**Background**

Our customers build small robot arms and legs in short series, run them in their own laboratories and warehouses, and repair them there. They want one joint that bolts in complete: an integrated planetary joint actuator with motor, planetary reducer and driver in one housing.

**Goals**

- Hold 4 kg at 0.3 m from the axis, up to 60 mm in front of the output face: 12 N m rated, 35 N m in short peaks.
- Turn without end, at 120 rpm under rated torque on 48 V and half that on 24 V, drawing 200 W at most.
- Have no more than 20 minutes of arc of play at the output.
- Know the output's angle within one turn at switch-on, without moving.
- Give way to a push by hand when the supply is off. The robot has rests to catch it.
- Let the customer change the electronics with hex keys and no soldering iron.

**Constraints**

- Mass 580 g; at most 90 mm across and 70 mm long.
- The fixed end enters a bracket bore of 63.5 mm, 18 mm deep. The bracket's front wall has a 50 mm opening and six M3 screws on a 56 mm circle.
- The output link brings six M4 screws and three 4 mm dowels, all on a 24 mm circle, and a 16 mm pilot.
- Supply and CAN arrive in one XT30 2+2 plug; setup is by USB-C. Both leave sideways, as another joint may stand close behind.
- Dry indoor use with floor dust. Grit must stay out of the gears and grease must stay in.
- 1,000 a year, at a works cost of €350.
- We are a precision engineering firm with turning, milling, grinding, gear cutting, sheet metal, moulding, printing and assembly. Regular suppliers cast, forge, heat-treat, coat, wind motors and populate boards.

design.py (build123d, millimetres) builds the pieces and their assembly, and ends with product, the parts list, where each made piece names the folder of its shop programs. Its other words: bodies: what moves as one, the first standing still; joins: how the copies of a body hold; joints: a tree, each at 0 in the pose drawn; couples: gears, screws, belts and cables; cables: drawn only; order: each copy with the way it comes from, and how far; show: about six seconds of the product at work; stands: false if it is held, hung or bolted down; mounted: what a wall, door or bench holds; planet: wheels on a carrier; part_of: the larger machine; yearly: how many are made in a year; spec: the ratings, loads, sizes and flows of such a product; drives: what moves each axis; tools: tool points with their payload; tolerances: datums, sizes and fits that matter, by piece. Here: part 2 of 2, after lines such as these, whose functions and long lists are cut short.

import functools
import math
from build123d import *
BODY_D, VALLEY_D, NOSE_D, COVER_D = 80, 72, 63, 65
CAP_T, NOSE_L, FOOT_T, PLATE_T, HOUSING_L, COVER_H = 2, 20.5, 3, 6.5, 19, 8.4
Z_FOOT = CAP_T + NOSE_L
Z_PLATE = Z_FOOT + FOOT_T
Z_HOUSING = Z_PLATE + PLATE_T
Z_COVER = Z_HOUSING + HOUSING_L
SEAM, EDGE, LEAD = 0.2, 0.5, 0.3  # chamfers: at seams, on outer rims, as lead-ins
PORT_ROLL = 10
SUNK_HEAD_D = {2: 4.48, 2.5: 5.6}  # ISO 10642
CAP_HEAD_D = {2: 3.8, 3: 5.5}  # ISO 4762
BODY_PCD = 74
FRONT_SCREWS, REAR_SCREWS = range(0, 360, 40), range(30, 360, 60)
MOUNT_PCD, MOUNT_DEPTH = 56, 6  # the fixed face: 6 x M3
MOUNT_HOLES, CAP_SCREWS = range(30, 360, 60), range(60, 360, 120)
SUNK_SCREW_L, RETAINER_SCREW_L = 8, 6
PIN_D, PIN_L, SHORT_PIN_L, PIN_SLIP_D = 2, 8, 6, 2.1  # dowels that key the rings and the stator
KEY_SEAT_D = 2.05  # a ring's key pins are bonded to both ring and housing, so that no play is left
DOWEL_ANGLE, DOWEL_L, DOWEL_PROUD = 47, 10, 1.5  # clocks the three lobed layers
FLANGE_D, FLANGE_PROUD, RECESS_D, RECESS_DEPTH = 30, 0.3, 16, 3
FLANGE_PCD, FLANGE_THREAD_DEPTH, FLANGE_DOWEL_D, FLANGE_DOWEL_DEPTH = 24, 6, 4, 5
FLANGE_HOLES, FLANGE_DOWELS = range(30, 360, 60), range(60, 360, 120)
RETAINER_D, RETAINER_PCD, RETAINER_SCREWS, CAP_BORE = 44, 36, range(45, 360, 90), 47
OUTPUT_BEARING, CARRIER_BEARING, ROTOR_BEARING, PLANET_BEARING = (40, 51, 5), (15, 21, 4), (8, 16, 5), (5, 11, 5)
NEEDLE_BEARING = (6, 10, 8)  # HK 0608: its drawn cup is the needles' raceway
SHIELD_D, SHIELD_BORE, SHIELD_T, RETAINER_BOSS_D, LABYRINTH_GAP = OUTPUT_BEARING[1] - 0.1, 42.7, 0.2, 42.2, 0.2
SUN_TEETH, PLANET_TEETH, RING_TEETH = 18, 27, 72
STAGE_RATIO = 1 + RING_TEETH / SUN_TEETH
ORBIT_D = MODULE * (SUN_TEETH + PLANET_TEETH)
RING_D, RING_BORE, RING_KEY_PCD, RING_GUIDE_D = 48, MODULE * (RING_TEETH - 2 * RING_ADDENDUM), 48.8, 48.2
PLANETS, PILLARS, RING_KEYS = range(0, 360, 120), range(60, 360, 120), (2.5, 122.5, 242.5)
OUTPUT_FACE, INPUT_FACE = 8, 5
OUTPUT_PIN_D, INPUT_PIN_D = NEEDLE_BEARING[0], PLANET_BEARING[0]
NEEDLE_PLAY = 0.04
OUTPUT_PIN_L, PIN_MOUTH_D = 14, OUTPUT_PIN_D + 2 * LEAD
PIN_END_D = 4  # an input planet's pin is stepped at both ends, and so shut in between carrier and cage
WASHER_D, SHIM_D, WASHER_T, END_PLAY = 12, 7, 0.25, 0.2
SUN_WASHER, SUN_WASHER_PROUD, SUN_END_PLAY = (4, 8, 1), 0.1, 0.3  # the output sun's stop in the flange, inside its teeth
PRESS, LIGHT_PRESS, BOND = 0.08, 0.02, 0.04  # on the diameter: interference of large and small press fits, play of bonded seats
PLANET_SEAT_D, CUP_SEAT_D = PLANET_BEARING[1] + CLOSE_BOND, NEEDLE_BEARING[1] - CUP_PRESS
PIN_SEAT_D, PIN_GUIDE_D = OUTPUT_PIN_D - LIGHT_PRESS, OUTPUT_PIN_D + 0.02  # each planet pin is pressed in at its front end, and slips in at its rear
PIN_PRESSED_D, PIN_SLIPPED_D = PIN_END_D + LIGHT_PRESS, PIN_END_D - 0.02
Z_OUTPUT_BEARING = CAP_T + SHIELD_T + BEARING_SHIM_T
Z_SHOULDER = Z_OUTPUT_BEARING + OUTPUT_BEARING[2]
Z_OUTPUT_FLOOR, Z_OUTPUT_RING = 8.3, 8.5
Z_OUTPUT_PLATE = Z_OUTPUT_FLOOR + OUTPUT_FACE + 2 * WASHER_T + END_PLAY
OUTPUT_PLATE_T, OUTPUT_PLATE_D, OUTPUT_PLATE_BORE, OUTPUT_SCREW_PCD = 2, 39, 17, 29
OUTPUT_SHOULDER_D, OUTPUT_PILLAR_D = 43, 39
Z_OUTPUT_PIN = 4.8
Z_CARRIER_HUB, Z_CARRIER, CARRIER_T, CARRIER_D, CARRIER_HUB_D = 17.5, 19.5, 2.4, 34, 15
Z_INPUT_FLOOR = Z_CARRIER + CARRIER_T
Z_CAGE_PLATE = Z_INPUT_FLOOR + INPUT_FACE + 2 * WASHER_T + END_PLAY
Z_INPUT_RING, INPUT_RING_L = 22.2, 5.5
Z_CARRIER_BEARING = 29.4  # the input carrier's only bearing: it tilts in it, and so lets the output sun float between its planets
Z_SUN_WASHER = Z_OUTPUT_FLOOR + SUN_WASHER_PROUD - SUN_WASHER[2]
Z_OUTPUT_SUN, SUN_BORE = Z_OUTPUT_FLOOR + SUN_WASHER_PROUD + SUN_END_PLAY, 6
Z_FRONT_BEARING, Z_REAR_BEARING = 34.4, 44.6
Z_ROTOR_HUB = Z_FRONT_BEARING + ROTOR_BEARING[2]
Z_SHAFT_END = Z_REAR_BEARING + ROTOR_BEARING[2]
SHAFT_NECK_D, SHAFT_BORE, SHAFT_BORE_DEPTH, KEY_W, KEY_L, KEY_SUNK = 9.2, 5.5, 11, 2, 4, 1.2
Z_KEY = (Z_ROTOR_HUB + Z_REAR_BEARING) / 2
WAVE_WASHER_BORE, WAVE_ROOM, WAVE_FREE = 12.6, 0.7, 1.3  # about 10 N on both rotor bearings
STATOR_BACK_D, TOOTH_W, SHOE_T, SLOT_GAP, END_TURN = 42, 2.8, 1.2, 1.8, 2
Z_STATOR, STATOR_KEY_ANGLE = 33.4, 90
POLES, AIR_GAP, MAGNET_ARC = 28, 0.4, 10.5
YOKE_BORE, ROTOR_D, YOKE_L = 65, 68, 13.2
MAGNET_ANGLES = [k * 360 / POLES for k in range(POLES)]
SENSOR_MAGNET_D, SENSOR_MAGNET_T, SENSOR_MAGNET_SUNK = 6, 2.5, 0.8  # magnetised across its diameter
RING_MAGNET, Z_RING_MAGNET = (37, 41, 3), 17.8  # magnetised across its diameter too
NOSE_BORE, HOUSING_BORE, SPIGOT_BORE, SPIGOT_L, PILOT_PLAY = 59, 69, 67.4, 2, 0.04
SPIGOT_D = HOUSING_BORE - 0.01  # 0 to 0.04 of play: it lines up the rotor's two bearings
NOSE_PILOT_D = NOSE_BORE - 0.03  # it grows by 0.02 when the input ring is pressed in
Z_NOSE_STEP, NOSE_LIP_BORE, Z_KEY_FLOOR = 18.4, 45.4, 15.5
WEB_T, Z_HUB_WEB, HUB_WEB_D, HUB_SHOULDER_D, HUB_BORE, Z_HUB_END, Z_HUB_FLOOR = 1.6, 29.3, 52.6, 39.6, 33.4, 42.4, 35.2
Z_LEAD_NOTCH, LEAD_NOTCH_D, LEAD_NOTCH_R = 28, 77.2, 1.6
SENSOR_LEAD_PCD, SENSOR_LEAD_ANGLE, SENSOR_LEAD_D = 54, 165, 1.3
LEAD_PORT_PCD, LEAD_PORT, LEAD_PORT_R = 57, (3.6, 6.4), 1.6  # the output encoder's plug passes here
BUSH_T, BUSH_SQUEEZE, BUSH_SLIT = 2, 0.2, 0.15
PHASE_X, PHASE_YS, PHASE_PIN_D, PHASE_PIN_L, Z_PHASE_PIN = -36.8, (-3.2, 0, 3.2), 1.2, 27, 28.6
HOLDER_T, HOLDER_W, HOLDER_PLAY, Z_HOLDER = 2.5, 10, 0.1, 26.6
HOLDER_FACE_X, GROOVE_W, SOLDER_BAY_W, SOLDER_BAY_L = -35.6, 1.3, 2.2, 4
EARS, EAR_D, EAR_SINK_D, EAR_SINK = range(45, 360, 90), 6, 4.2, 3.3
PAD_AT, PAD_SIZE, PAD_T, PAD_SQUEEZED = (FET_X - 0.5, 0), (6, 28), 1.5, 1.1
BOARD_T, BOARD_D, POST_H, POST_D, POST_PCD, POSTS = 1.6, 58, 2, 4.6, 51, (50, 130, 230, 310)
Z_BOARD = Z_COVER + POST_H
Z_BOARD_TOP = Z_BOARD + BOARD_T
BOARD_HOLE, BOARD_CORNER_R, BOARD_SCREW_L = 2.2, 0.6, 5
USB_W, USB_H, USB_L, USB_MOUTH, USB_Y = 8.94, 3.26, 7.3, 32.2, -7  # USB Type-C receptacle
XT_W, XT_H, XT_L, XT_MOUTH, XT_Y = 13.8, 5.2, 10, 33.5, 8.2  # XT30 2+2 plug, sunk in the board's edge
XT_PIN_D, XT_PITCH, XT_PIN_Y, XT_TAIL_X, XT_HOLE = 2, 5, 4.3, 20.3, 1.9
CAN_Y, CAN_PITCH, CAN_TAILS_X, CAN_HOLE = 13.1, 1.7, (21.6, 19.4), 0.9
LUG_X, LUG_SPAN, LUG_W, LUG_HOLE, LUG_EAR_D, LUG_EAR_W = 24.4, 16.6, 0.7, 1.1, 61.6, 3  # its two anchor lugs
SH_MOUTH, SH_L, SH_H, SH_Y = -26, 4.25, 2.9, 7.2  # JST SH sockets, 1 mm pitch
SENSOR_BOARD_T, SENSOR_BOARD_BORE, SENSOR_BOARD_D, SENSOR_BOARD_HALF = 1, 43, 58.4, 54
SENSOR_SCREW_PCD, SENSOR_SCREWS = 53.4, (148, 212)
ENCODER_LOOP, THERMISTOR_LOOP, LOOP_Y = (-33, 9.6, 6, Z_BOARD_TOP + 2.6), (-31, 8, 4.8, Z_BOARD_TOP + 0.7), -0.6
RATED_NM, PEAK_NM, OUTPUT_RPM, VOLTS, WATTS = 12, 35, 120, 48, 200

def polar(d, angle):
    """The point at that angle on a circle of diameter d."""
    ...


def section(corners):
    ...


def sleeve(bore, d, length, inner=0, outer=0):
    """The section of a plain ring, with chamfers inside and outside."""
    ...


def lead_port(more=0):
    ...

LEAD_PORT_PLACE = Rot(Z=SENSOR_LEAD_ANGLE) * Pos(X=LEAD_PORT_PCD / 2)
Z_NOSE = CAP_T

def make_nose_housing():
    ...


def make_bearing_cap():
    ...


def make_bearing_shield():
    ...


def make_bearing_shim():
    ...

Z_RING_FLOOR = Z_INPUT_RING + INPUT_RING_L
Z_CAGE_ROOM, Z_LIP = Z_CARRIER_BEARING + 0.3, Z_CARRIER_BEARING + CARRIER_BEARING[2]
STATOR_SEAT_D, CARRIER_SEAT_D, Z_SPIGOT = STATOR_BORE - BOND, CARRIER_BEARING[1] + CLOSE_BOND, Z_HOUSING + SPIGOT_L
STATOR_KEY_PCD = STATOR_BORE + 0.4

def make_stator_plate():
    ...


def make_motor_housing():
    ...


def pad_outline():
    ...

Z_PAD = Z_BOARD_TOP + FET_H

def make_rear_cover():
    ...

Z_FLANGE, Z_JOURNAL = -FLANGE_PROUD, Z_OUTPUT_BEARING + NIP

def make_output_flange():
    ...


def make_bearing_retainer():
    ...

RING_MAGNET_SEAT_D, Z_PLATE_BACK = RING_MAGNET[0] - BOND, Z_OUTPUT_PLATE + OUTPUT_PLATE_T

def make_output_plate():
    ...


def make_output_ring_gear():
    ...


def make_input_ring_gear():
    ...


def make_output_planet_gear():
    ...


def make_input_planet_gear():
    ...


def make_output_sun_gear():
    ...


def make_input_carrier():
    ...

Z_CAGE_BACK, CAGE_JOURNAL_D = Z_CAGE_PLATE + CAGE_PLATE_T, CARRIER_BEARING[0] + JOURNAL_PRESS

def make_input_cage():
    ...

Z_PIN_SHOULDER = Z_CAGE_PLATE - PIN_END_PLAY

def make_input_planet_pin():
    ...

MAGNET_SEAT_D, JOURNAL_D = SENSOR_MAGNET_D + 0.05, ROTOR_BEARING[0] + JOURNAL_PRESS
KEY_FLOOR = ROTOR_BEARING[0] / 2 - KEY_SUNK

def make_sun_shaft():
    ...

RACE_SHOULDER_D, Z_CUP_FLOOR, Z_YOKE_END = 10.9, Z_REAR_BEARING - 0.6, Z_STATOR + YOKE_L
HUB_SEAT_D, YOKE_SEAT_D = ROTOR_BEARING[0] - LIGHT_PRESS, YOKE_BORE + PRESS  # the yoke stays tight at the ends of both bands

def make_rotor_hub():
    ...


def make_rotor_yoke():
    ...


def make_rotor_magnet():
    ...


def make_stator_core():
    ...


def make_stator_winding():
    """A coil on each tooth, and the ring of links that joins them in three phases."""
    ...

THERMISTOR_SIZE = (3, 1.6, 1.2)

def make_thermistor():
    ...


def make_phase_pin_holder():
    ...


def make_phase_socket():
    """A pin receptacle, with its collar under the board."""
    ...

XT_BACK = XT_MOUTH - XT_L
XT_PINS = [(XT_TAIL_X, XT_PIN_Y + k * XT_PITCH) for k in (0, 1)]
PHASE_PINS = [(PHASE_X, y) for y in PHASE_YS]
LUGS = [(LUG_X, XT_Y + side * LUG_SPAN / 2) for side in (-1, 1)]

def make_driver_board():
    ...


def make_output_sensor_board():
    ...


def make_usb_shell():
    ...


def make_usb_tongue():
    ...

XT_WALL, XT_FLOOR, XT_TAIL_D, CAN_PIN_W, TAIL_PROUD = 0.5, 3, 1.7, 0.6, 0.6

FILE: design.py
CAN_HEIGHTS = [BOARD_T / 2 + side * CAN_PITCH / 2 for side in (-1, 1)]


def power_contact():
    """A split pin on the plug's mid-plane, whose tail steps up over the board and down through it."""
    back = XT_BACK - XT_TAIL_X
    with BuildPart() as pin:
        with Locations(Pos(back + 0.6, 0, BOARD_T / 2) * Rot(Y=90)):
            Cylinder(XT_PIN_D / 2, XT_L - 1.8, align=(Align.CENTER, Align.CENTER, Align.MIN))
        fillet(pin.edges().sort_by(Axis.X)[-1], 0.6)
        with Locations(Pos(back + XT_L, 0, BOARD_T / 2) * Rot(X=45)):
            Box(10, 0.25, 3, mode=Mode.SUBTRACT)
            Box(10, 3, 0.25, mode=Mode.SUBTRACT)
        with Locations((0, 0, BOARD_T)):
            Box(back + 2, XT_TAIL_D - 0.2, 1.2, align=(Align.MIN, Align.CENTER, Align.MIN))
        with Locations((0, 0, -TAIL_PROUD)):
            Cylinder(XT_TAIL_D / 2, BOARD_T + TAIL_PROUD + 1.2, align=(Align.CENTER, Align.CENTER, Align.MIN))
    return pin.part


def can_contacts():
    """The two signal pins, one above the other, bent down into the board in the same way."""
    contacts = []
    for k, (x, z) in enumerate(zip(CAN_TAILS_X, CAN_HEIGHTS)):
        rise, over = XT_BACK + 0.8 + k * 1.2, BOARD_T + 0.4 + k * 1.0
        with BuildPart() as pin:
            with BuildLine(Plane.XZ) as way:
                Polyline((XT_MOUTH - 2, z), (rise, z), (rise, over), (x, over), (x, -TAIL_PROUD))
            with BuildSketch(Plane.YZ.offset(XT_MOUTH - 2)):
                with Locations((0, z)):
                    Rectangle(CAN_PIN_W, CAN_PIN_W)
            sweep(path=way.line, transition=Transition.RIGHT)
        contacts.append(pin.part)
    return contacts


def anchor_lug():
    """A leg that leaves the shell's side toward +y, and goes down through the board."""
    with BuildPart() as lug:
        with Locations((0, LUG_W / 2, BOARD_T)):
            Box(LUG_W, (LUG_SPAN - XT_W + LUG_W) / 2 + 1.5, LUG_W, align=(Align.CENTER, Align.MAX, Align.MIN))
        with Locations((0, 0, -TAIL_PROUD)):
            Box(LUG_W, LUG_W, BOARD_T + TAIL_PROUD, align=(Align.CENTER, Align.CENTER, Align.MIN))
    return lug.part


LUG_PLACES = [Pos(*place) * Rot(Z=turn) for place, turn in zip(LUGS, (180, 0))]


def make_power_pin():
    return power_contact()


def make_can_low_pin():
    return can_contacts()[0]


def make_can_high_pin():
    return can_contacts()[1]


def make_power_plug_shell():
    half, first, split_y = XT_H / 2 - XT_WALL, XT_Y - XT_W / 2 + XT_WALL, XT_PIN_Y + 1.45 * XT_PITCH - 0.1
    with BuildPart() as shell:
        with Locations((XT_BACK, XT_Y, BOARD_T / 2)):
            Box(XT_L, XT_W, XT_H, align=(Align.MIN, Align.CENTER, Align.CENTER))
        chamfer(shell.edges().filter_by(Axis.X), LEAD)
        with Locations((XT_MOUTH - 1.5, XT_Y, BOARD_T / 2)):
            Box(1.2, XT_W + 0.8, 0.6)
        with BuildSketch(Plane.YZ.offset(XT_MOUTH).shift_origin((XT_MOUTH, 0, BOARD_T / 2))):
            Polygon((first, -half), (split_y - 1.2, -half), (split_y, 1.2 - half), (split_y, half - 1.2), (split_y - 1.2, half), (first, half), align=None)
            with Locations((CAN_Y + 0.15, 0)):
                Rectangle(2.7, 2 * half)
        extrude(amount=XT_FLOOR - XT_L, mode=Mode.SUBTRACT)
        with Locations(XT_PINS):
            add(power_contact(), mode=Mode.SUBTRACT)
        with Locations((0, CAN_Y)):
            add(can_contacts(), mode=Mode.SUBTRACT)
        with Locations(LUG_PLACES):
            add(anchor_lug(), mode=Mode.SUBTRACT)
    return shell.part


SH_SUNK, SH_PLUG_L = 2.8, 5


def sh_nose(ways, length, tight=0):
    with BuildPart() as nose:
        with Locations((0, 0, 0.5)):
            Box(length, ways + 1 + tight, SH_H - 1, align=(Align.MIN, Align.CENTER, Align.MIN))
        with Locations((0, ways / 2 + 0.5, 0.5)):
            Box(length, 0.4, 0.6, align=(Align.MIN, Align.CENTER, Align.MIN))  # the key
    return nose.part


def sh_socket(ways):
    with BuildPart() as socket:
        Box(SH_L, ways + 2, SH_H, align=(Align.MIN, Align.CENTER, Align.MIN))
        add(sh_nose(ways, SH_SUNK), mode=Mode.SUBTRACT)
    return socket.part


def sh_plug(ways):
    with BuildPart() as plug:
        add(sh_nose(ways, SH_SUNK, 2 * LIGHT_PRESS))
        with Locations((0, 0, 0.2)):
            Box(SH_PLUG_L - SH_SUNK, ways + 1.4, SH_H - 0.4, align=(Align.MAX, Align.CENTER, Align.MIN))
    return plug.part


def make_sensor_socket():
    return sh_socket(4)


def make_sensor_plug():
    return sh_plug(4)


def make_thermistor_socket():
    return sh_socket(2)


def make_thermistor_plug():
    return sh_plug(2)


def bush_outline():
    with BuildSketch() as outline:
        add(lead_port(BUSH_SQUEEZE))
        Circle(SENSOR_LEAD_D / 2, mode=Mode.SUBTRACT)
        Rectangle(BUSH_SLIT, LEAD_PORT[1], align=(Align.CENTER, Align.MIN), mode=Mode.SUBTRACT)
    return outline.sketch


def make_lead_bush():
    """Slit, to close round the output encoder's lead once the plug has passed. It keeps the grease in the gear chamber."""
    with BuildPart() as bush:
        extrude(bush_outline(), BUSH_T)
    return bush.part


def make_thermal_pad():
    with BuildPart() as pad:
        extrude(pad_outline(), PAD_T)
    return pad.part


# ================================================================ Standard parts

def turned(corners):
    with BuildPart() as piece:
        revolve(section(corners), Axis.Z)
    return piece.part


def bearing_rings(size, share=0.32):
    """Inner and outer ring; share is the inner ring's part of the section."""
    bore, d, width = size
    race = round(bore + share * (d - bore), 1)
    return (turned([(bore, 0, SEAM), (race, 0, 0), (race, width, 0), (bore, width, SEAM)]),
            turned([(race + 0.4, 0, 0), (d, 0, LEAD), (d, width, LEAD), (race + 0.4, width, 0)]))


def pin(d, length, ends=LEAD):
    return turned([(0, 0, 0), (d, 0, ends), (d, length, ends), (0, length, 0)])


def cap_screw(size, length, key, knurls=0):
    head = CAP_HEAD_D[size]
    with BuildPart() as screw:
        revolve(section([(0, -length, 0), (size, -length, 0.12 * size), (size, 0, 0), (head, 0, 0), (head, size, 0.1 * size), (0, size, 0)]), Axis.Z)
        with BuildSketch(Plane.XY.offset(size)):
            RegularPolygon(key / 2, 6, major_radius=False)
        extrude(amount=-0.55 * size, mode=Mode.SUBTRACT)
        if knurls:
            with BuildSketch(Plane.XY.offset(0.1 * size)):
                with PolarLocations(head / 2 + 0.76, knurls, 5):
                    Circle(0.8)
            extrude(amount=0.7 * size, mode=Mode.SUBTRACT)
    return screw.part


def sunk_screw(size, length, key):
    head = SUNK_HEAD_D[size]
    with BuildPart() as screw:
        revolve(section([(0, -length, 0), (size, -length, 0.1 * size), (size, (size - head) / 2, 0), (head, 0, 0), (0, 0, 0)]), Axis.Z)
        with BuildSketch():
            RegularPolygon(key / 2, 6, major_radius=False)
        extrude(amount=-0.44 * size, mode=Mode.SUBTRACT)
    return screw.part


def make_key():
    with BuildPart() as key:
        with BuildSketch(Plane.YZ):
            SlotOverall(KEY_L, KEY_W, rotation=90)
        extrude(amount=KEY_W)
    return key.part


# ================================================================ Assembly

AXIS_HEIGHT = BODY_D / 2
FRAME = Plane((0, 0, AXIS_HEIGHT), x_dir=(0, -math.cos(math.radians(PORT_ROLL)), math.sin(math.radians(PORT_ROLL))), z_dir=(1, 0, 0))
FORWARD = Rot(X=180)  # turns a screw's head to the front


def at(z, x=0, y=0):
    return FRAME.location * Pos(x, y, z)


def round_axis(z, d, angles):
    return [at(z) * Rot(Z=a) * Pos(X=d / 2) for a in angles]


def point(x, y, z):
    return [round(v, 3) for v in FRAME.from_local_coords((x, y, z))]


def way(x, y, z):
    return [round(v, 3) for v in (FRAME.x_dir * x + FRAME.y_dir * y + FRAME.z_dir * z).normalized()]


THERMISTOR_ANGLE, THERMISTOR_PCD = 195, 51.4
Z_COIL_FRONT = Z_STATOR - END_TURN

if __name__ == "__main__":
    output_inner, output_outer = bearing_rings(OUTPUT_BEARING, 0.45)
    carrier_inner, carrier_outer = bearing_rings(CARRIER_BEARING)
    rotor_inner, rotor_outer = bearing_rings(ROTOR_BEARING)
    planet_inner, planet_outer = bearing_rings(PLANET_BEARING)
    washer, shim = (turned(sleeve(bore + 0.1, d, WASHER_T)) for bore, d in ((OUTPUT_PIN_D, WASHER_D), (INPUT_PIN_D, SHIM_D)))
    needles, key_pin = turned(sleeve(OUTPUT_PIN_D + NEEDLE_PLAY, *NEEDLE_BEARING[1:], 0, EDGE)), pin(PIN_D, PIN_L, SEAM)
    phase_pin, phase_socket, lug = pin(PHASE_PIN_D, PHASE_PIN_L), make_phase_socket(), anchor_lug()
    output_planet, input_planet, magnet, power_pin = make_output_planet_gear(), make_input_planet_gear(), make_rotor_magnet(), make_power_pin()
    output_pin, input_pin, short_pin = pin(OUTPUT_PIN_D, OUTPUT_PIN_L), make_input_planet_pin(), pin(PIN_D, SHORT_PIN_L, SEAM)
    front_screw, rear_screw = cap_screw(3, 8, 2.5, 24), cap_screw(3, 25, 2.5)
    board_screw, cover_screw = cap_screw(2, BOARD_SCREW_L, 1.5), cap_screw(2, 8, 1.5)
    flat_screw, retainer_screw = sunk_screw(2.5, SUNK_SCREW_L, 1.5), sunk_screw(2, RETAINER_SCREW_L, 1.3)
    lift = WASHER_T + END_PLAY / 2
    assembly = Compound(children=[
        at(Z_NOSE) * make_nose_housing(),  # Nose housing-1
        at(0) * make_bearing_cap(),  # Bearing cap-1
        at(Z_PLATE) * make_stator_plate(),  # Stator plate-1
        at(Z_HOUSING) * make_motor_housing(),  # Motor housing-1
        at(Z_COVER) * make_rear_cover(),  # Rear cover-1
        *[p * FORWARD * front_screw for p in round_axis(Z_FOOT, BODY_PCD, FRONT_SCREWS)],  # Front screw
        *[p * rear_screw for p in round_axis(Z_COVER, BODY_PCD, REAR_SCREWS)],  # Rear screw
        *[p * FORWARD * flat_screw for p in round_axis(0, MOUNT_PCD, CAP_SCREWS)],  # Cap screw, thread lock
        *[p * cover_screw for p in round_axis(Z_COVER + COVER_H - EAR_SINK, COVER_D, EARS)],  # Cover screw
        at(Z_PLATE - DOWEL_PROUD, *polar(BODY_PCD, DOWEL_ANGLE)) * pin(PIN_D, DOWEL_L, SEAM),  # Housing dowel-1
        at(Z_FLANGE) * make_output_flange(),  # Output flange-1
        at(0) * make_bearing_retainer(),  # Bearing retainer-1
        *[p * FORWARD * retainer_screw for p in round_axis(0, RETAINER_PCD, RETAINER_SCREWS)],  # Retainer screw, thread lock
        at(CAP_T) * make_bearing_shield(),  # Bearing shield-1
        at(CAP_T + SHIELD_T) * make_bearing_shim(),  # Bearing shim-1
        at(Z_OUTPUT_BEARING) * output_inner,  # Output bearing inner ring-1
        at(Z_OUTPUT_BEARING) * output_outer,  # Output bearing outer ring-1
        at(Z_OUTPUT_RING) * make_output_ring_gear(),  # Output ring gear-1
        *[p * key_pin for p in round_axis(Z_KEY_FLOOR - PIN_L, RING_KEY_PCD, RING_KEYS)],  # Key pin
        *[p * output_pin for p in round_axis(Z_OUTPUT_PIN, ORBIT_D, PLANETS)],  # Output planet pin
        *[p * needles for p in round_axis(Z_OUTPUT_FLOOR + lift, ORBIT_D, PLANETS)],  # Output needle bearing
        *[p * output_planet for p in round_axis(Z_OUTPUT_FLOOR + lift, ORBIT_D, PLANETS)],  # Output planet gear
        *[p * washer for z in (Z_OUTPUT_FLOOR, Z_OUTPUT_PLATE - WASHER_T) for p in round_axis(z, ORBIT_D, PLANETS)],  # Thrust washer
        at(Z_SUN_WASHER) * turned(sleeve(*SUN_WASHER)),  # Sun thrust washer-1
        at(Z_OUTPUT_PLATE) * make_output_plate(),  # Output carrier plate-1
        *[p * flat_screw for p in round_axis(Z_PLATE_BACK, OUTPUT_SCREW_PCD, PILLARS)],  # Carrier screw, thread lock
        at(Z_RING_MAGNET) * turned(sleeve(*RING_MAGNET)),  # Output encoder magnet-1
        at(Z_NOSE_STEP) * make_output_sensor_board(),  # Output encoder board-1
        *[p * board_screw for p in round_axis(Z_NOSE_STEP + SENSOR_BOARD_T, SENSOR_SCREW_PCD, SENSOR_SCREWS)],  # Board screw
        at(Z_OUTPUT_SUN) * make_output_sun_gear(),  # Output sun gear-1
        at(Z_CARRIER) * make_input_carrier(),  # Input carrier-1
        *[p * input_pin for p in round_axis(Z_CARRIER, ORBIT_D, PLANETS)],  # Input planet pin
        *[p * planet_inner for p in round_axis(Z_INPUT_FLOOR + lift, ORBIT_D, PLANETS)],  # Planet bearing inner ring
        *[p * planet_outer for p in round_axis(Z_INPUT_FLOOR + lift, ORBIT_D, PLANETS)],  # Planet bearing outer ring
        *[p * input_planet for p in round_axis(Z_INPUT_FLOOR + lift, ORBIT_D, PLANETS)],  # Input planet gear
        *[p * shim for z in (Z_INPUT_FLOOR, Z_CAGE_PLATE - WASHER_T) for p in round_axis(z, ORBIT_D, PLANETS)],  # Planet shim
        at(Z_INPUT_FLOOR) * make_input_cage(),  # Input cage-1
        *[p * FORWARD * flat_screw for p in round_axis(Z_CARRIER, ORBIT_D, PILLARS)],  # Carrier screw, thread lock
        at(Z_CARRIER_BEARING) * carrier_inner,  # Carrier bearing inner ring-1
        at(Z_CARRIER_BEARING) * carrier_outer,  # Carrier bearing outer ring-1
        at(Z_INPUT_RING) * make_input_ring_gear(),  # Input ring gear-1
        *[p * short_pin for p in round_axis(Z_RING_FLOOR - 0.5 - SHORT_PIN_L, RING_KEY_PCD, RING_KEYS)],  # Short key pin
        at(Z_PLATE) * LEAD_PORT_PLACE * make_lead_bush(),  # Lead bush-1
        at(Z_HOLDER, HOLDER_FACE_X) * Plane((0, 0, 0), x_dir=(0, 0, 1), z_dir=(1, 0, 0)).location * make_phase_pin_holder(),  # Phase pin holder-1
        *[at(Z_PHASE_PIN, *p) * phase_pin for p in PHASE_PINS],  # Phase pin
        at(Z_STATOR) * make_stator_core(),  # Stator core-1
        at(Z_STATOR) * make_stator_winding(),  # Stator winding-1
        at(Z_HUB_END - PIN_L, *polar(STATOR_KEY_PCD, STATOR_KEY_ANGLE)) * key_pin,  # Key pin-4
        round_axis(Z_COIL_FRONT, THERMISTOR_PCD, [THERMISTOR_ANGLE])[0] * make_thermistor(),  # Thermistor-1
        at(Z_INPUT_RING) * make_sun_shaft(),  # Sun gear shaft-1
        *[at(z) * rotor_inner for z in (Z_FRONT_BEARING, Z_REAR_BEARING)],  # Rotor bearing inner ring
        *[at(z) * rotor_outer for z in (Z_FRONT_BEARING, Z_REAR_BEARING)],  # Rotor bearing outer ring
        at(Z_KEY, KEY_FLOOR) * make_key(),  # Rotor key-1
        at(Z_ROTOR_HUB) * make_rotor_hub(),  # Rotor hub-1
        at(Z_STATOR) * make_rotor_yoke(),  # Rotor yoke-1
        *[p * magnet for p in round_axis(Z_STATOR, 0, MAGNET_ANGLES)],  # Rotor magnet
        at(Z_SHAFT_END - SENSOR_MAGNET_SUNK) * pin(SENSOR_MAGNET_D, SENSOR_MAGNET_T, 0.15),  # Rotor encoder magnet-1
        at(Z_SHAFT_END) * turned(sleeve(WAVE_WASHER_BORE, ROTOR_BEARING[1] - 0.2, WAVE_ROOM)),  # Wave washer-1
        at(Z_BOARD) * make_driver_board(),  # Driver board-1
        *[p * board_screw for p in round_axis(Z_BOARD_TOP, POST_PCD, POSTS)],  # Board screw
        at(Z_BOARD_TOP, USB_MOUTH, USB_Y) * make_usb_shell(),  # USB-C socket-1
        at(Z_BOARD_TOP, USB_MOUTH, USB_Y) * make_usb_tongue(),  # USB-C tongue-1
        at(Z_BOARD) * make_power_plug_shell(),  # Power connector-1
        *[at(Z_BOARD, *p) * power_pin for p in XT_PINS],  # Power pin
        at(Z_BOARD, 0, CAN_Y) * make_can_low_pin(),  # CAN low pin-1
        at(Z_BOARD, 0, CAN_Y) * make_can_high_pin(),  # CAN high pin-1
        *[at(Z_BOARD) * p * lug for p in LUG_PLACES],  # Anchor lug
        *[at(Z_BOARD, *p) * phase_socket for p in PHASE_PINS],  # Phase socket
        at(Z_BOARD_TOP, SH_MOUTH, SH_Y) * make_sensor_socket(),  # Encoder socket-1
        at(Z_BOARD_TOP, SH_MOUTH, SH_Y) * make_sensor_plug(),  # Encoder plug-1
        at(Z_BOARD_TOP, SH_MOUTH, -SH_Y) * make_thermistor_socket(),  # Thermistor socket-1
        at(Z_BOARD_TOP, SH_MOUTH, -SH_Y) * make_thermistor_plug(),  # Thermistor plug-1
        at(Z_PAD) * make_thermal_pad(),  # Thermal pad-1
    ])


def copies(name, last, first=1):
    return [f"{name}-{k}" for k in range(first, last + 1)]


def made(folder, material, finish):
    return {"folder": folder, "material": material, "finish": finish}


def bought(name, material, finish, grams):
    return {"bought": name, "material": material, "finish": finish, "grams": grams}


def from_rear(*names, travel=30):
    return {"put": list(names), "from": [1, 0, 0], "travel": travel}


def from_front(*names, travel=30):
    return {"put": list(names), "from": [-1, 0, 0], "travel": travel}


def hinge(name, on, x=0, y=0, z=0):
    return {"name": name, "type": "hinge", "on": on, "moves": name, "at": point(x, y, z), "axis": [1, 0, 0]}


def seat(d, z, band, position=None, at=(0, 0)):
    """A round seat: its diameter, a station on it, its band, and the zone that its axis lies in."""
    return {"at": [*at, z], "d": d, "size": band, "ra": 0.8, **({"position": position} if position else {})}


def pin_holes(d, z, band="H7", position=0.02, circle=ORBIT_D, angles=PLANETS):
    return [seat(d, z, band, position, polar(circle, a)) for a in angles]


def face(d, z, place, angle=90):
    """A plane face, by a point on it: it lies within plus or minus place of the first datum."""
    return {"at": [*polar(d, angle), z], "place": place}


def fits(origin, datums, *features):
    """For a piece whose z = 0 lies at that origin. Datums are points as (diameter, angle, station): on the seating face, then on the register."""
    def own(x, y, z):
        return [round(v, 3) for v in (x, y, z - origin)]

    return {"general": "ISO 2768-mK", **({"datums": [own(*polar(d, a), z) for d, a, z in datums]} if datums else {}),
            "features": [{**f, "at": own(*f["at"])} for f in features]}


def planet_steps(pins, washers, *planets):
    return [from_rear(*copies(pins, 3)), from_rear(*copies(washers, 3)), *planets, from_rear(*copies(washers, 6, 4))]


def lead(d, finish, *stops):
    return {"d": d, "finish": finish, "through": [["frame", point(*place), way(*heading)] for place, heading in stops]}


def to_slot(y):
    """From under the rotor's rim round into the lead slot."""
    x = -math.sqrt((BODY_PCD / 2 + 0.3) ** 2 - y ** 2)
    return [((x + 4.6, y, Z_LEAD_NOTCH + 1.2), (-1, 0, 0)), ((x, y, Z_LEAD_NOTCH + 5.8), (0, 0, 1))]

def to_plug(y, loop):
    """Out of the lead slot, past the driver's tab, once round the service loop and into a plug."""
    (middle, d, bend, z), side = loop, math.copysign(1, y)
    x, z_plug = -math.sqrt((BODY_PCD / 2) ** 2 - y ** 2), Z_BOARD_TOP + SH_H / 2
    aim = math.atan2(LOOP_Y - y, middle - x) + side * math.asin(d / 2 / math.hypot(middle - x, LOOP_Y - y))
    rise = [((x, y, z - bend), (0, 0, 1)), ((x + bend * math.cos(aim), y + bend * math.sin(aim), z), (math.cos(aim), math.sin(aim), 0))]
    turn = [((middle + u, LOOP_Y + v, z), (side * v, -side * u, 0)) for u, v in (polar(d, -side * a) for a in (0, 90, 180))]
    u, v = polar(d, side * 135)
    return [*rise, *turn, ((middle + u, y - side * d / 2 + v, max(z, z_plug)), (1, side, 0)), ((SH_MOUTH - SH_PLUG_L + SH_SUNK, y, z_plug), (1, 0, 0))]


BLACK, ALUMINIUM, AIRCRAFT, GEAR_STEEL, ALLOY_STEEL = "black anodised", "aluminium 6061-T6", "aluminium 7075-T6", "case-hardening steel 16MnCr5", "alloy steel 42CrMo4"
RACE_STEEL, STATOR = "bearing steel 100Cr6", "frameless outer-rotor BLDC motor stator 6010, 24 slots, wound for 78 rpm a volt, 48 V, 0.55 N m rated, 1.6 N m peak"
CROSSED_ROLLER, THIN_BEARING = "crossed roller bearing CRBT 405 A 40 x 51 x 5, greased", "ball bearing 6702-2RS C3 15 x 21 x 4"
SHIM_STEEL, LAMINATE, RUBBER = "stainless spring steel 301", "phenolic laminate", "rubber NBR"
USB, XT30 = "USB Type-C receptacle, 16 pins", "XT30PW 2+2 connector, 15 A, 30 A peak"

product = {
    "name": "Integrated planetary robot joint actuator",
    "yearly": 1000,
    "pieces": {
        "Nose housing": made("nose_housing", ALUMINIUM, BLACK),
        "Bearing cap": made("bearing_cap", ALUMINIUM, BLACK),
        "Stator plate": made("stator_plate", ALUMINIUM, BLACK),
        "Motor housing": made("motor_housing", ALUMINIUM, BLACK),
        "Rear cover": made("rear_cover", ALUMINIUM, BLACK),
        "Bearing retainer": made("bearing_retainer", ALUMINIUM, BLACK),
        "Bearing shield": made("bearing_shield", SHIM_STEEL, "stainless steel"),
        "Bearing shim": made("bearing_shim", SHIM_STEEL, "stainless steel"),
        "Output flange": made("output_flange", AIRCRAFT, "aluminium"),
        "Output carrier plate": made("output_plate", AIRCRAFT, "aluminium"),
        "Output ring gear": made("output_ring_gear", ALLOY_STEEL, "steel"),
        "Output planet gear": made("output_planet_gear", GEAR_STEEL, "steel"),
        "Output sun gear": made("output_sun_gear", GEAR_STEEL, "steel"),
        "Input carrier": made("input_carrier", ALLOY_STEEL, "steel"),
        "Input cage": made("input_cage", AIRCRAFT, "aluminium"),
        "Input ring gear": made("input_ring_gear", ALLOY_STEEL, "steel"),
        "Input planet gear": made("input_planet_gear", GEAR_STEEL, "steel"),
        "Input planet pin": made("input_planet_pin", ALLOY_STEEL, "steel"),
        "Sun gear shaft": made("sun_shaft", GEAR_STEEL, "steel"),
        "Rotor hub": made("rotor_hub", AIRCRAFT, "aluminium"),
        "Rotor yoke": made("rotor_yoke", "structural steel S355", "zinc steel"),
        "Phase pin holder": made("phase_pin_holder", LAMINATE, "#6b4226 plastic"),
        "Lead bush": made("lead_bush", RUBBER, "black rubber"),
        "Driver board": made("driver_board", "FR4", "#7d8050 plastic"),
        "Output encoder board": made("output_encoder_board", "FR4", "green plastic"),
        "Stator core": bought(STATOR, "electrical steel M270-35A", "dark grey paint", 76),
        "Stator winding": bought(STATOR, "copper", "copper", 42),
        "Rotor magnet": bought("NdFeB N45SH arc magnet 10 x 5.8 x 2.1", "NdFeB", "nickel", 0.9),
        "Thermistor": bought("NTC thermistor 10k with leads", "epoxy", "black plastic", 0.01),
        "Rotor encoder magnet": {"bought": "MAGNET 6x2.5"},
        "Output encoder magnet": bought("two-pole bonded NdFeB ring magnet 41 x 37 x 3", "NdFeB", "dark grey paint", 4.4),
        "Output bearing inner ring": bought(CROSSED_ROLLER, RACE_STEEL, "steel", 11.5),
        "Output bearing outer ring": bought(CROSSED_ROLLER, RACE_STEEL, "steel", 13),
        "Carrier bearing inner ring": bought(THIN_BEARING, RACE_STEEL, "steel", 1.3),
        "Carrier bearing outer ring": bought(THIN_BEARING, RACE_STEEL, "steel", 2.1),
        "Rotor bearing inner ring": {"bought": "BEARING 688"},
        "Rotor bearing outer ring": {"bought": "BEARING 688"},
        "Output needle bearing": bought("drawn cup needle roller bearing HK 0608 6 x 10 x 8", RACE_STEEL, "steel", 2.1),
        "Planet bearing inner ring": {"bought": "BEARING 685"},
        "Planet bearing outer ring": {"bought": "BEARING 685"},
        "Output planet pin": bought("hardened and ground dowel pin ISO 8734 6 m6 x 14", RACE_STEEL, "steel", 3.1),
        "Thrust washer": bought("hardened shim washer DIN 988 6 x 12 x 0.25", "spring steel", "steel", 0.16),
        "Sun thrust washer": bought("hardened shim washer DIN 988 4 x 8 x 1", "spring steel", "steel", 0.3),
        "Planet shim": bought("hardened shim ring 5 x 7 x 0.25", "spring steel", "steel", 0.04),
        "Wave washer": bought(f"wave spring washer 15.8 x 12.6 x 0.15, {WAVE_FREE} free, for a 688 bearing", "spring steel", "blackened steel", 0.1),
        "Rotor key": bought("parallel key 2 x 2, DIN 6885 A, ordered 4 long", "steel C45", "steel", 0.11),
        "Housing dowel": {"bought": "ISO2338 2x10"},
        "Key pin": {"bought": "ISO2338 2x8"},
        "Short key pin": {"bought": "ISO2338 2x6"},
        "Front screw": {"bought": "ISO4762 M3x8", "finish": "stainless steel"},
        "Rear screw": {"bought": "ISO4762 M3x25", "finish": "stainless steel"},
        "Cap screw, thread lock": {"bought": "ISO10642 M2.5x8", "finish": "blackened steel"},
        "Carrier screw, thread lock": {"bought": "ISO10642 M2.5x8", "finish": "blackened steel"},
        "Retainer screw, thread lock": {"bought": "ISO10642 M2x6", "finish": "blackened steel"},
        "Board screw": {"bought": "ISO4762 M2x5"},
        "Cover screw": {"bought": "ISO4762 M2x8", "finish": "blackened steel"},
        "USB-C socket": bought(USB, "stainless steel 304", "stainless steel", 0.5),
        "USB-C tongue": bought(USB, "PA6-GF30", "black plastic", 0.2),
        "Power connector": bought(XT30, "PA6-GF30", "black plastic", 0.6),
        "Power pin": bought(XT30, "brass C360", "gold", 0.3),
        "CAN low pin": bought(XT30, "brass C260", "gold", 0.05),
        "CAN high pin": bought(XT30, "brass C260", "gold", 0.05),
        "Anchor lug": bought(XT30, "brass C260", "gold", 0.02),
        "Phase pin": bought("gold-plated contact pin 1.2 x 27, 15 A", "brass C360", "gold", 0.26),
        "Phase socket": bought("gold-plated board socket for a 1.2 pin, 15 A", "brass C360", "gold", 0.05),
        "Encoder socket": bought("JST SH socket, 4 ways", "PA6-GF30", "white plastic", 0.1),
        "Encoder plug": bought("JST SH plug, 4 ways", "PBT-GF30", "white plastic", 0.05),
        "Thermistor socket": bought("JST SH socket, 2 ways", "PA6-GF30", "white plastic", 0.07),
        "Thermistor plug": bought("JST SH plug, 2 ways", "PBT-GF30", "white plastic", 0.03),
        "Thermal pad": bought("thermal pad 28 x 6 x 1.5, 3 W/mK, self-adhesive", "silicone", "#7fa6c9 rubber", 0.75),
    },
    "bodies": {
        "frame": ["Nose housing-1"],
        "output": ["Output flange-1", "Bearing retainer-1", "Output bearing inner ring-1", "Output carrier plate-1", "Output encoder magnet-1",
                   *copies("Retainer screw, thread lock", 4), *copies("Output planet pin", 3), *copies("Thrust washer", 6), "Sun thrust washer-1",
                   *copies("Carrier screw, thread lock", 3)],
        "input carrier": ["Input carrier-1", "Input cage-1", "Output sun gear-1", "Carrier bearing inner ring-1",
                          *copies("Input planet pin", 3), *copies("Planet bearing inner ring", 3), *copies("Planet shim", 6),
                          *copies("Carrier screw, thread lock", 6, 4)],
        "rotor": ["Sun gear shaft-1", "Rotor hub-1", "Rotor yoke-1", "Rotor key-1", "Rotor encoder magnet-1",
                  *copies("Rotor bearing inner ring", 2), *copies("Rotor magnet", POLES)],
        **{f"output planet {k}": [f"Output planet gear-{k}", f"Output needle bearing-{k}"] for k in (1, 2, 3)},
        **{f"input planet {k}": [f"Input planet gear-{k}", f"Planet bearing outer ring-{k}"] for k in (1, 2, 3)},
    },
    "joins": [
        # Each ring is pressed in wet with retaining compound, over key pins that stand in the housing already
        ["Output ring gear-1", "Nose housing-1", "press"], ["Input ring gear-1", "Stator plate-1", "press"],
        *[[pin_, piece, "glue"] for pin_ in copies("Key pin", 3) for piece in ("Nose housing-1", "Output ring gear-1")],
        *[[pin_, piece, "glue"] for pin_ in copies("Short key pin", 3) for piece in ("Stator plate-1", "Input ring gear-1")],
        ["Key pin-4", "Stator plate-1", "glue"],
        ["Housing dowel-1", "Stator plate-1", "press"],
        *[[pin_, "Output flange-1", "press"] for pin_ in copies("Output planet pin", 3)],
        *[[pin_, "Input carrier-1", "press"] for pin_ in copies("Input planet pin", 3)],
        *[[f"Planet bearing outer ring-{k}", f"Input planet gear-{k}", "glue"] for k in (1, 2, 3)],
        *[[f"Output needle bearing-{k}", f"Output planet gear-{k}", "press"] for k in (1, 2, 3)],
        ["Sun thrust washer-1", "Output flange-1", "glue"],
        ["Output encoder magnet-1", "Output carrier plate-1", "glue"], ["Output sun gear-1", "Input carrier-1", "glue"],
        # The 6702 is set in retaining compound for 175 C: a press fit in aluminium would let go when warm
        ["Carrier bearing inner ring-1", "Input cage-1", "press"], ["Carrier bearing outer ring-1", "Stator plate-1", "glue"],
        ["Stator core-1", "Stator plate-1", "glue"], ["Thermistor-1", "Stator winding-1", "glue"],
        *[[ring, "Sun gear shaft-1", "press"] for ring in copies("Rotor bearing inner ring", 2)],
        ["Rotor hub-1", "Sun gear shaft-1", "press"], ["Rotor yoke-1", "Rotor hub-1", "press"], ["Rotor encoder magnet-1", "Sun gear shaft-1", "glue"],
        *[[magnet_, "Rotor yoke-1", "glue"] for magnet_ in copies("Rotor magnet", POLES)],
        *[[part, "Driver board-1", "solder"]
          for part in ("USB-C socket-1", *copies("Power pin", 2), "CAN low pin-1", "CAN high pin-1", *copies("Anchor lug", 2),
                       *copies("Phase socket", 3), "Encoder socket-1", "Thermistor socket-1")],
        ["Phase pin holder-1", "Stator plate-1", "glue"], *[[pin_, "Phase pin holder-1", "glue"] for pin_ in copies("Phase pin", 3)],
        ["Lead bush-1", "Stator plate-1", "press"],
        ["USB-C tongue-1", "USB-C socket-1", "press"],  # its maker pushes it in and folds the shell's tabs over it
        # An SH plug is held by its friction lock, and pulls out by hand
        ["Encoder plug-1", "Encoder socket-1", "press"], ["Thermistor plug-1", "Thermistor socket-1", "press"],
        ["Thermal pad-1", "Rear cover-1", "glue"],
    ],
    "joints": [
        hinge("output", "frame", z=Z_OUTPUT_BEARING + OUTPUT_BEARING[2] / 2),
        hinge("input carrier", "frame", z=Z_CARRIER_BEARING + CARRIER_BEARING[2] / 2),
        hinge("rotor", "frame", z=Z_KEY),
        *[hinge(f"output planet {k}", "output", *polar(ORBIT_D, a), (Z_OUTPUT_FLOOR + Z_OUTPUT_PLATE) / 2) for k, a in enumerate(PLANETS, 1)],
        *[hinge(f"input planet {k}", "input carrier", *polar(ORBIT_D, a), (Z_INPUT_FLOOR + Z_CAGE_PLATE) / 2) for k, a in enumerate(PLANETS, 1)],
    ],
    "couples": [
        *[{"follows": f"output planet {k}", "drive": "output", "ratio": -RING_TEETH / PLANET_TEETH,
           "between": [f"Output planet gear-{k}", "Output ring gear-1"], "planet": True} for k in (1, 2, 3)],
        {"follows": "input carrier", "drive": "output", "ratio": STAGE_RATIO, "between": ["Output sun gear-1", "Output planet gear-1"], "planet": True},
        *[{"follows": f"input planet {k}", "drive": "input carrier", "ratio": -RING_TEETH / PLANET_TEETH,
           "between": [f"Input planet gear-{k}", "Input ring gear-1"], "planet": True} for k in (1, 2, 3)],
        {"follows": "rotor", "drive": "input carrier", "ratio": STAGE_RATIO, "between": ["Sun gear shaft-1", "Input planet gear-1"], "planet": True},
    ],
    # The stator has no shaft of its own: its field turns the rotor's magnets, and these the output through both stages.
    "drives": [{"joint": "output", "by": ["Stator core-1", "Rotor yoke-1"], "rated": RATED_NM, "peak": PEAK_NM, "speed": OUTPUT_RPM * 6, "brake": False}],
    "tools": [{"on": "Output flange-1", "at": point(0, 0, Z_FLANGE), "payload_kg": 4}],
    # Supply: 24 to 48 V from the XT30 2+2 connector, 4.2 A rated and 10 A at peak, through the surge clamp to the three half-bridges.
    # 12 V, 0.1 A from the first step-down converter feeds the gate drivers; 3.3 V, 0.2 A from the second the controller, CAN and sensors.
    # Motor: from the half-bridges through three sockets and pins (15 A) to 20 AWG leads, 3.7 A rms rated and 10.7 at peak.
    # Thermistor: a pair to the controller's ADC.
    # Output encoder: four cores, pin for pin (1 sine, 2 ground, 3 3.3 V, 4 cosine), to the ADC. Rotor encoder: on the driver itself, over SPI.
    # There is no brake, fan, fuse or stop button: the robot's fuse and contactor guard and cut the supply.
    # The motor's leads are soldered to their pins when the stator is built, and bonded to the plate's web, clear of the rotor.
    # Both sensor leads are taped along the pins' holder, and are long enough for their plugs to go first: one after the other through the empty
    # lead slot, while the motor housing is held clear of the phase pins. Only the leads pass beside the holder.
    # Their slack is laid in one loop each, and taped to the driver's tab.
    "cables": [
        *[lead(1.4, colour, ((-25, y / 2, Z_COIL_FRONT - 0.7), (-1, y / 20, 0)), ((PHASE_X + PHASE_PIN_D / 2, y, Z_COIL_FRONT - 1), (-1, 0, 0)))
          for y, colour in zip(PHASE_YS, ("red rubber", "yellow rubber", "blue rubber"))],
        lead(1, "white rubber", ((*polar(THERMISTOR_PCD + THERMISTOR_SIZE[0], THERMISTOR_ANGLE), Z_COIL_FRONT - 0.7), (-1, -0.1, -0.2)), *to_slot(-SH_Y),
             *to_plug(-SH_Y, THERMISTOR_LOOP)),
        lead(SENSOR_LEAD_D, "grey rubber", ((*polar(SENSOR_LEAD_PCD, SENSOR_LEAD_ANGLE), Z_NOSE_STEP + SENSOR_BOARD_T), (0, 0, 1)),
             ((*polar(LEAD_PORT_PCD, SENSOR_LEAD_ANGLE), Z_PLATE + 0.6), (0, 0, 1)), ((-HOUSING_BORE / 2 + 2.6, SH_Y, Z_LEAD_NOTCH + 2), (-1, 0, 0)),
             to_slot(SH_Y)[1], *to_plug(SH_Y, ENCODER_LOOP)),
    ],
    "order": [
        {"put": ["Nose housing-1"]}, from_front(*copies("Key pin", 3)), from_front("Output ring gear-1"),
        from_rear("Output encoder board-1"), from_rear(*copies("Board screw", 2)),
        *[{"group": f"output planet {k}", "steps": [{"put": [f"Output planet gear-{k}"]}, from_rear(f"Output needle bearing-{k}")]} for k in (1, 2, 3)],
        {"group": "output carrier", "steps": [
            {"put": ["Output flange-1"]}, from_rear("Sun thrust washer-1"),
            *planet_steps("Output planet pin", "Thrust washer", *(from_rear(f"@output planet {k}") for k in (1, 2, 3))),
            from_rear("Output carrier plate-1"), from_rear(*copies("Carrier screw, thread lock", 3)),
            from_rear("Output encoder magnet-1"), from_front("Output bearing inner ring-1", "Output bearing outer ring-1")]},
        from_front("@output carrier"), from_front("Bearing shim-1"), from_front("Bearing shield-1"),
        from_front("Bearing cap-1"), from_front(*copies("Cap screw, thread lock", 3)),
        from_front("Bearing retainer-1"), from_front(*copies("Retainer screw, thread lock", 4)),
        *[{"group": f"input planet {k}", "steps": [
            {"put": [f"Input planet gear-{k}"]}, from_rear(f"Planet bearing inner ring-{k}", f"Planet bearing outer ring-{k}")]} for k in (1, 2, 3)],
        {"group": "input carrier", "steps": [
            {"put": ["Input carrier-1"]}, from_front("Output sun gear-1"),
            *planet_steps("Input planet pin", "Planet shim", *(from_rear(f"@input planet {k}") for k in (1, 2, 3))), from_rear("Input cage-1"),
            from_front(*copies("Carrier screw, thread lock", 6, 4)), from_rear("Carrier bearing inner ring-1", "Carrier bearing outer ring-1")]},
        {"group": "motor plug", "steps": [{"put": ["Phase pin holder-1"]}, from_rear(*copies("Phase pin", 3))]},
        {"group": "stator", "steps": [
            {"put": ["Stator core-1", "Stator winding-1"]}, from_front("Thermistor-1"), from_front("Stator plate-1"), from_rear("Key pin-4"),
            from_front(*copies("Short key pin", 3)), from_front("Input ring gear-1"), from_rear("Housing dowel-1"), from_rear("@motor plug"),
            from_front("Lead bush-1"), from_front("@input carrier")]},
        from_rear("@stator"), from_front(*copies("Front screw", len(FRONT_SCREWS))),
        {"group": "rotor bell", "steps": [{"put": ["Rotor hub-1"]}, from_front("Rotor yoke-1"), from_front(*copies("Rotor magnet", POLES))]},
        {"group": "rotor", "steps": [
            {"put": ["Sun gear shaft-1"]}, from_rear("Rotor bearing inner ring-1", "Rotor bearing outer ring-1"),
            {"put": ["Rotor key-1"], "from": way(1, 0, 0), "travel": 10}, from_rear("@rotor bell"),
            from_rear("Rotor bearing inner ring-2", "Rotor bearing outer ring-2"), from_rear("Rotor encoder magnet-1")]},
        from_rear("@rotor"), from_rear("Wave washer-1"), from_rear("Motor housing-1"), from_rear(*copies("Rear screw", len(REAR_SCREWS))),
        {"group": "driver", "steps": [
            {"put": ["Driver board-1"]}, from_rear("USB-C socket-1", "USB-C tongue-1"), from_rear("Encoder socket-1", "Thermistor socket-1"),
            from_rear("Power connector-1", *copies("Power pin", 2), "CAN low pin-1", "CAN high pin-1", *copies("Anchor lug", 2)),
            from_front(*copies("Phase socket", 3))]},
        from_rear("@driver"), from_rear(*copies("Board screw", 6, 3)),
        {"put": ["Encoder plug-1", "Thermistor plug-1"], "from": way(-1, 0, 0), "travel": 6},
        {"group": "cover", "steps": [{"put": ["Rear cover-1"]}, from_front("Thermal pad-1")]},
        from_rear("@cover"), from_rear(*copies("Cover screw", 4)),
    ],
    "tolerances": {
        "Nose housing": fits(Z_NOSE, [(BODY_PCD, 20, Z_PLATE), (NOSE_BORE, 90, Z_PLATE - 2)], seat(NOSE_BORE, Z_PLATE - 2, "H6"),
                             seat(OUTPUT_BEARING[1], Z_SHOULDER - 2, "H6", 0.02), seat(RING_D, Z_OUTPUT_RING + 2, "H6", 0.02),
                             *pin_holes(KEY_SEAT_D, Z_KEY_FLOOR - 2, "H9", 0.04, RING_KEY_PCD, RING_KEYS),
                             face(MOUNT_PCD, Z_NOSE, 0.02, 15), face(OUTPUT_BEARING[1] - 1, Z_SHOULDER, 0.02)),
        "Stator plate": fits(Z_PLATE, [(BODY_PCD, 20, Z_PLATE), (NOSE_PILOT_D, 90, Z_PLATE - 2)], seat(NOSE_PILOT_D, Z_PLATE - 2, "h6"),
                             seat(SPIGOT_D, Z_HOUSING + 1, "js6", 0.025), seat(RING_D, Z_PLATE, "H6", 0.02), seat(CARRIER_SEAT_D, Z_LIP - 2, "js6", 0.02),
                             seat(ROTOR_BEARING[1], Z_ROTOR_HUB - 2, "H6", 0.02), seat(STATOR_SEAT_D, Z_HUB_END - 4, "h7"),
                             *pin_holes(KEY_SEAT_D, Z_PLATE, "H9", 0.04, RING_KEY_PCD, RING_KEYS), face(CARRIER_BEARING[1] - 1, Z_LIP, 0.05)),
        "Motor housing": fits(Z_HOUSING, [(BODY_PCD, 20, Z_HOUSING), (HOUSING_BORE, 90, Z_HOUSING + 1)], seat(HOUSING_BORE, Z_HOUSING + 1, "H6"),
                              seat(ROTOR_BEARING[1], Z_SHAFT_END - 2, "H6", 0.02)),
        "Output flange": fits(Z_FLANGE, [(OUTPUT_SHOULDER_D - 1, 90, Z_SHOULDER), (OUTPUT_BEARING[0], 90, Z_SHOULDER - 2)],
                              seat(OUTPUT_BEARING[0], Z_SHOULDER - 2, "js6"), *pin_holes(PIN_SEAT_D, Z_OUTPUT_FLOOR - 2),
                              seat(RECESS_D, Z_FLANGE + 2, "H7", 0.02), *pin_holes(FLANGE_DOWEL_D, Z_FLANGE + 2, circle=FLANGE_PCD, angles=FLANGE_DOWELS),
                              face(RETAINER_PCD, Z_JOURNAL, 0.05), face(OUTPUT_PILLAR_D, Z_OUTPUT_FLOOR, 0.04, 0), face(RETAINER_PCD, Z_OUTPUT_PLATE, 0.04, 60)),
        "Bearing retainer": fits(0, [(RETAINER_PCD, 90, Z_OUTPUT_BEARING)], face(RETAINER_D - 1, CAP_T - LABYRINTH_GAP, 0.03)),
        "Output carrier plate": fits(Z_OUTPUT_PLATE, [], seat(RING_MAGNET_SEAT_D, Z_RING_MAGNET + 0.5, "h7"), *pin_holes(PIN_GUIDE_D, Z_OUTPUT_PLATE + 1)),
        "Input carrier": fits(Z_CARRIER, [], *pin_holes(PIN_END_D, Z_CARRIER + 1)),
        "Input cage": fits(Z_INPUT_FLOOR, [(ORBIT_D + 4.5, 60, Z_INPUT_FLOOR), (CAGE_JOURNAL_D, 90, Z_LIP - 2)], seat(CAGE_JOURNAL_D, Z_LIP - 2, "js6"),
                           *pin_holes(PIN_END_D, Z_CAGE_PLATE + 1), face(ORBIT_D, Z_CAGE_PLATE, 0.03, 20)),
        "Input planet pin": fits(Z_CARRIER, [(PIN_END_D + 0.5, 90, Z_INPUT_FLOOR)], seat(PIN_PRESSED_D, Z_CARRIER + 1, "h5"), seat(INPUT_PIN_D, Z_INPUT_FLOOR + 2, "h6"),
                                 face(PIN_END_D + 0.5, Z_PIN_SHOULDER, 0.03)),
        "Output planet gear": fits(0, [(WASHER_D, 90, 0)], seat(CUP_SEAT_D, OUTPUT_FACE / 2, "js6"), face(WASHER_D, OUTPUT_FACE, 0.02)),
        "Input planet gear": fits(0, [], seat(PLANET_SEAT_D, INPUT_FACE / 2, "js6")),
        **{ring: fits(0, [], seat(RING_D + PRESS, 2, "h6"), *pin_holes(KEY_SEAT_D, 2, "H9", 0.04, RING_KEY_PCD, RING_KEYS))
           for ring in ("Output ring gear", "Input ring gear")},
        "Sun gear shaft": fits(Z_INPUT_RING, [], seat(JOURNAL_D, Z_FRONT_BEARING + 2, "js5")),
        "Rotor hub": fits(Z_ROTOR_HUB, [], seat(YOKE_SEAT_D, Z_YOKE_END - 1, "h6"), seat(HUB_SEAT_D, Z_KEY, "H7")),
        "Rotor yoke": fits(Z_STATOR, [], seat(YOKE_BORE, Z_YOKE_END - 1, "H6")),
    },
    "show": [{"move": {"output": 90}, "seconds": 1.5}, {"move": {"output": -90}, "seconds": 2}, {"move": {"output": 360}, "seconds": 2.5}],
    "stands": False,
    "mounted": ["Nose housing-1"],
    "part_of": "robot arm or leg",
    "spec": {"size": [Z_COVER + COVER_H + FLANGE_PROUD, BODY_D, BODY_D], "grams": 580, "volts": VOLTS, "watts": WATTS, "rpm": OUTPUT_RPM * STAGE_RATIO ** 2,
             "mates": [["Output flange-1", f"PCD {FLANGE_PCD}"], ["Nose housing-1", f"PCD {MOUNT_PCD}"]],
             "loads": [{"joint": "output", "newton_metres": RATED_NM}]},
}
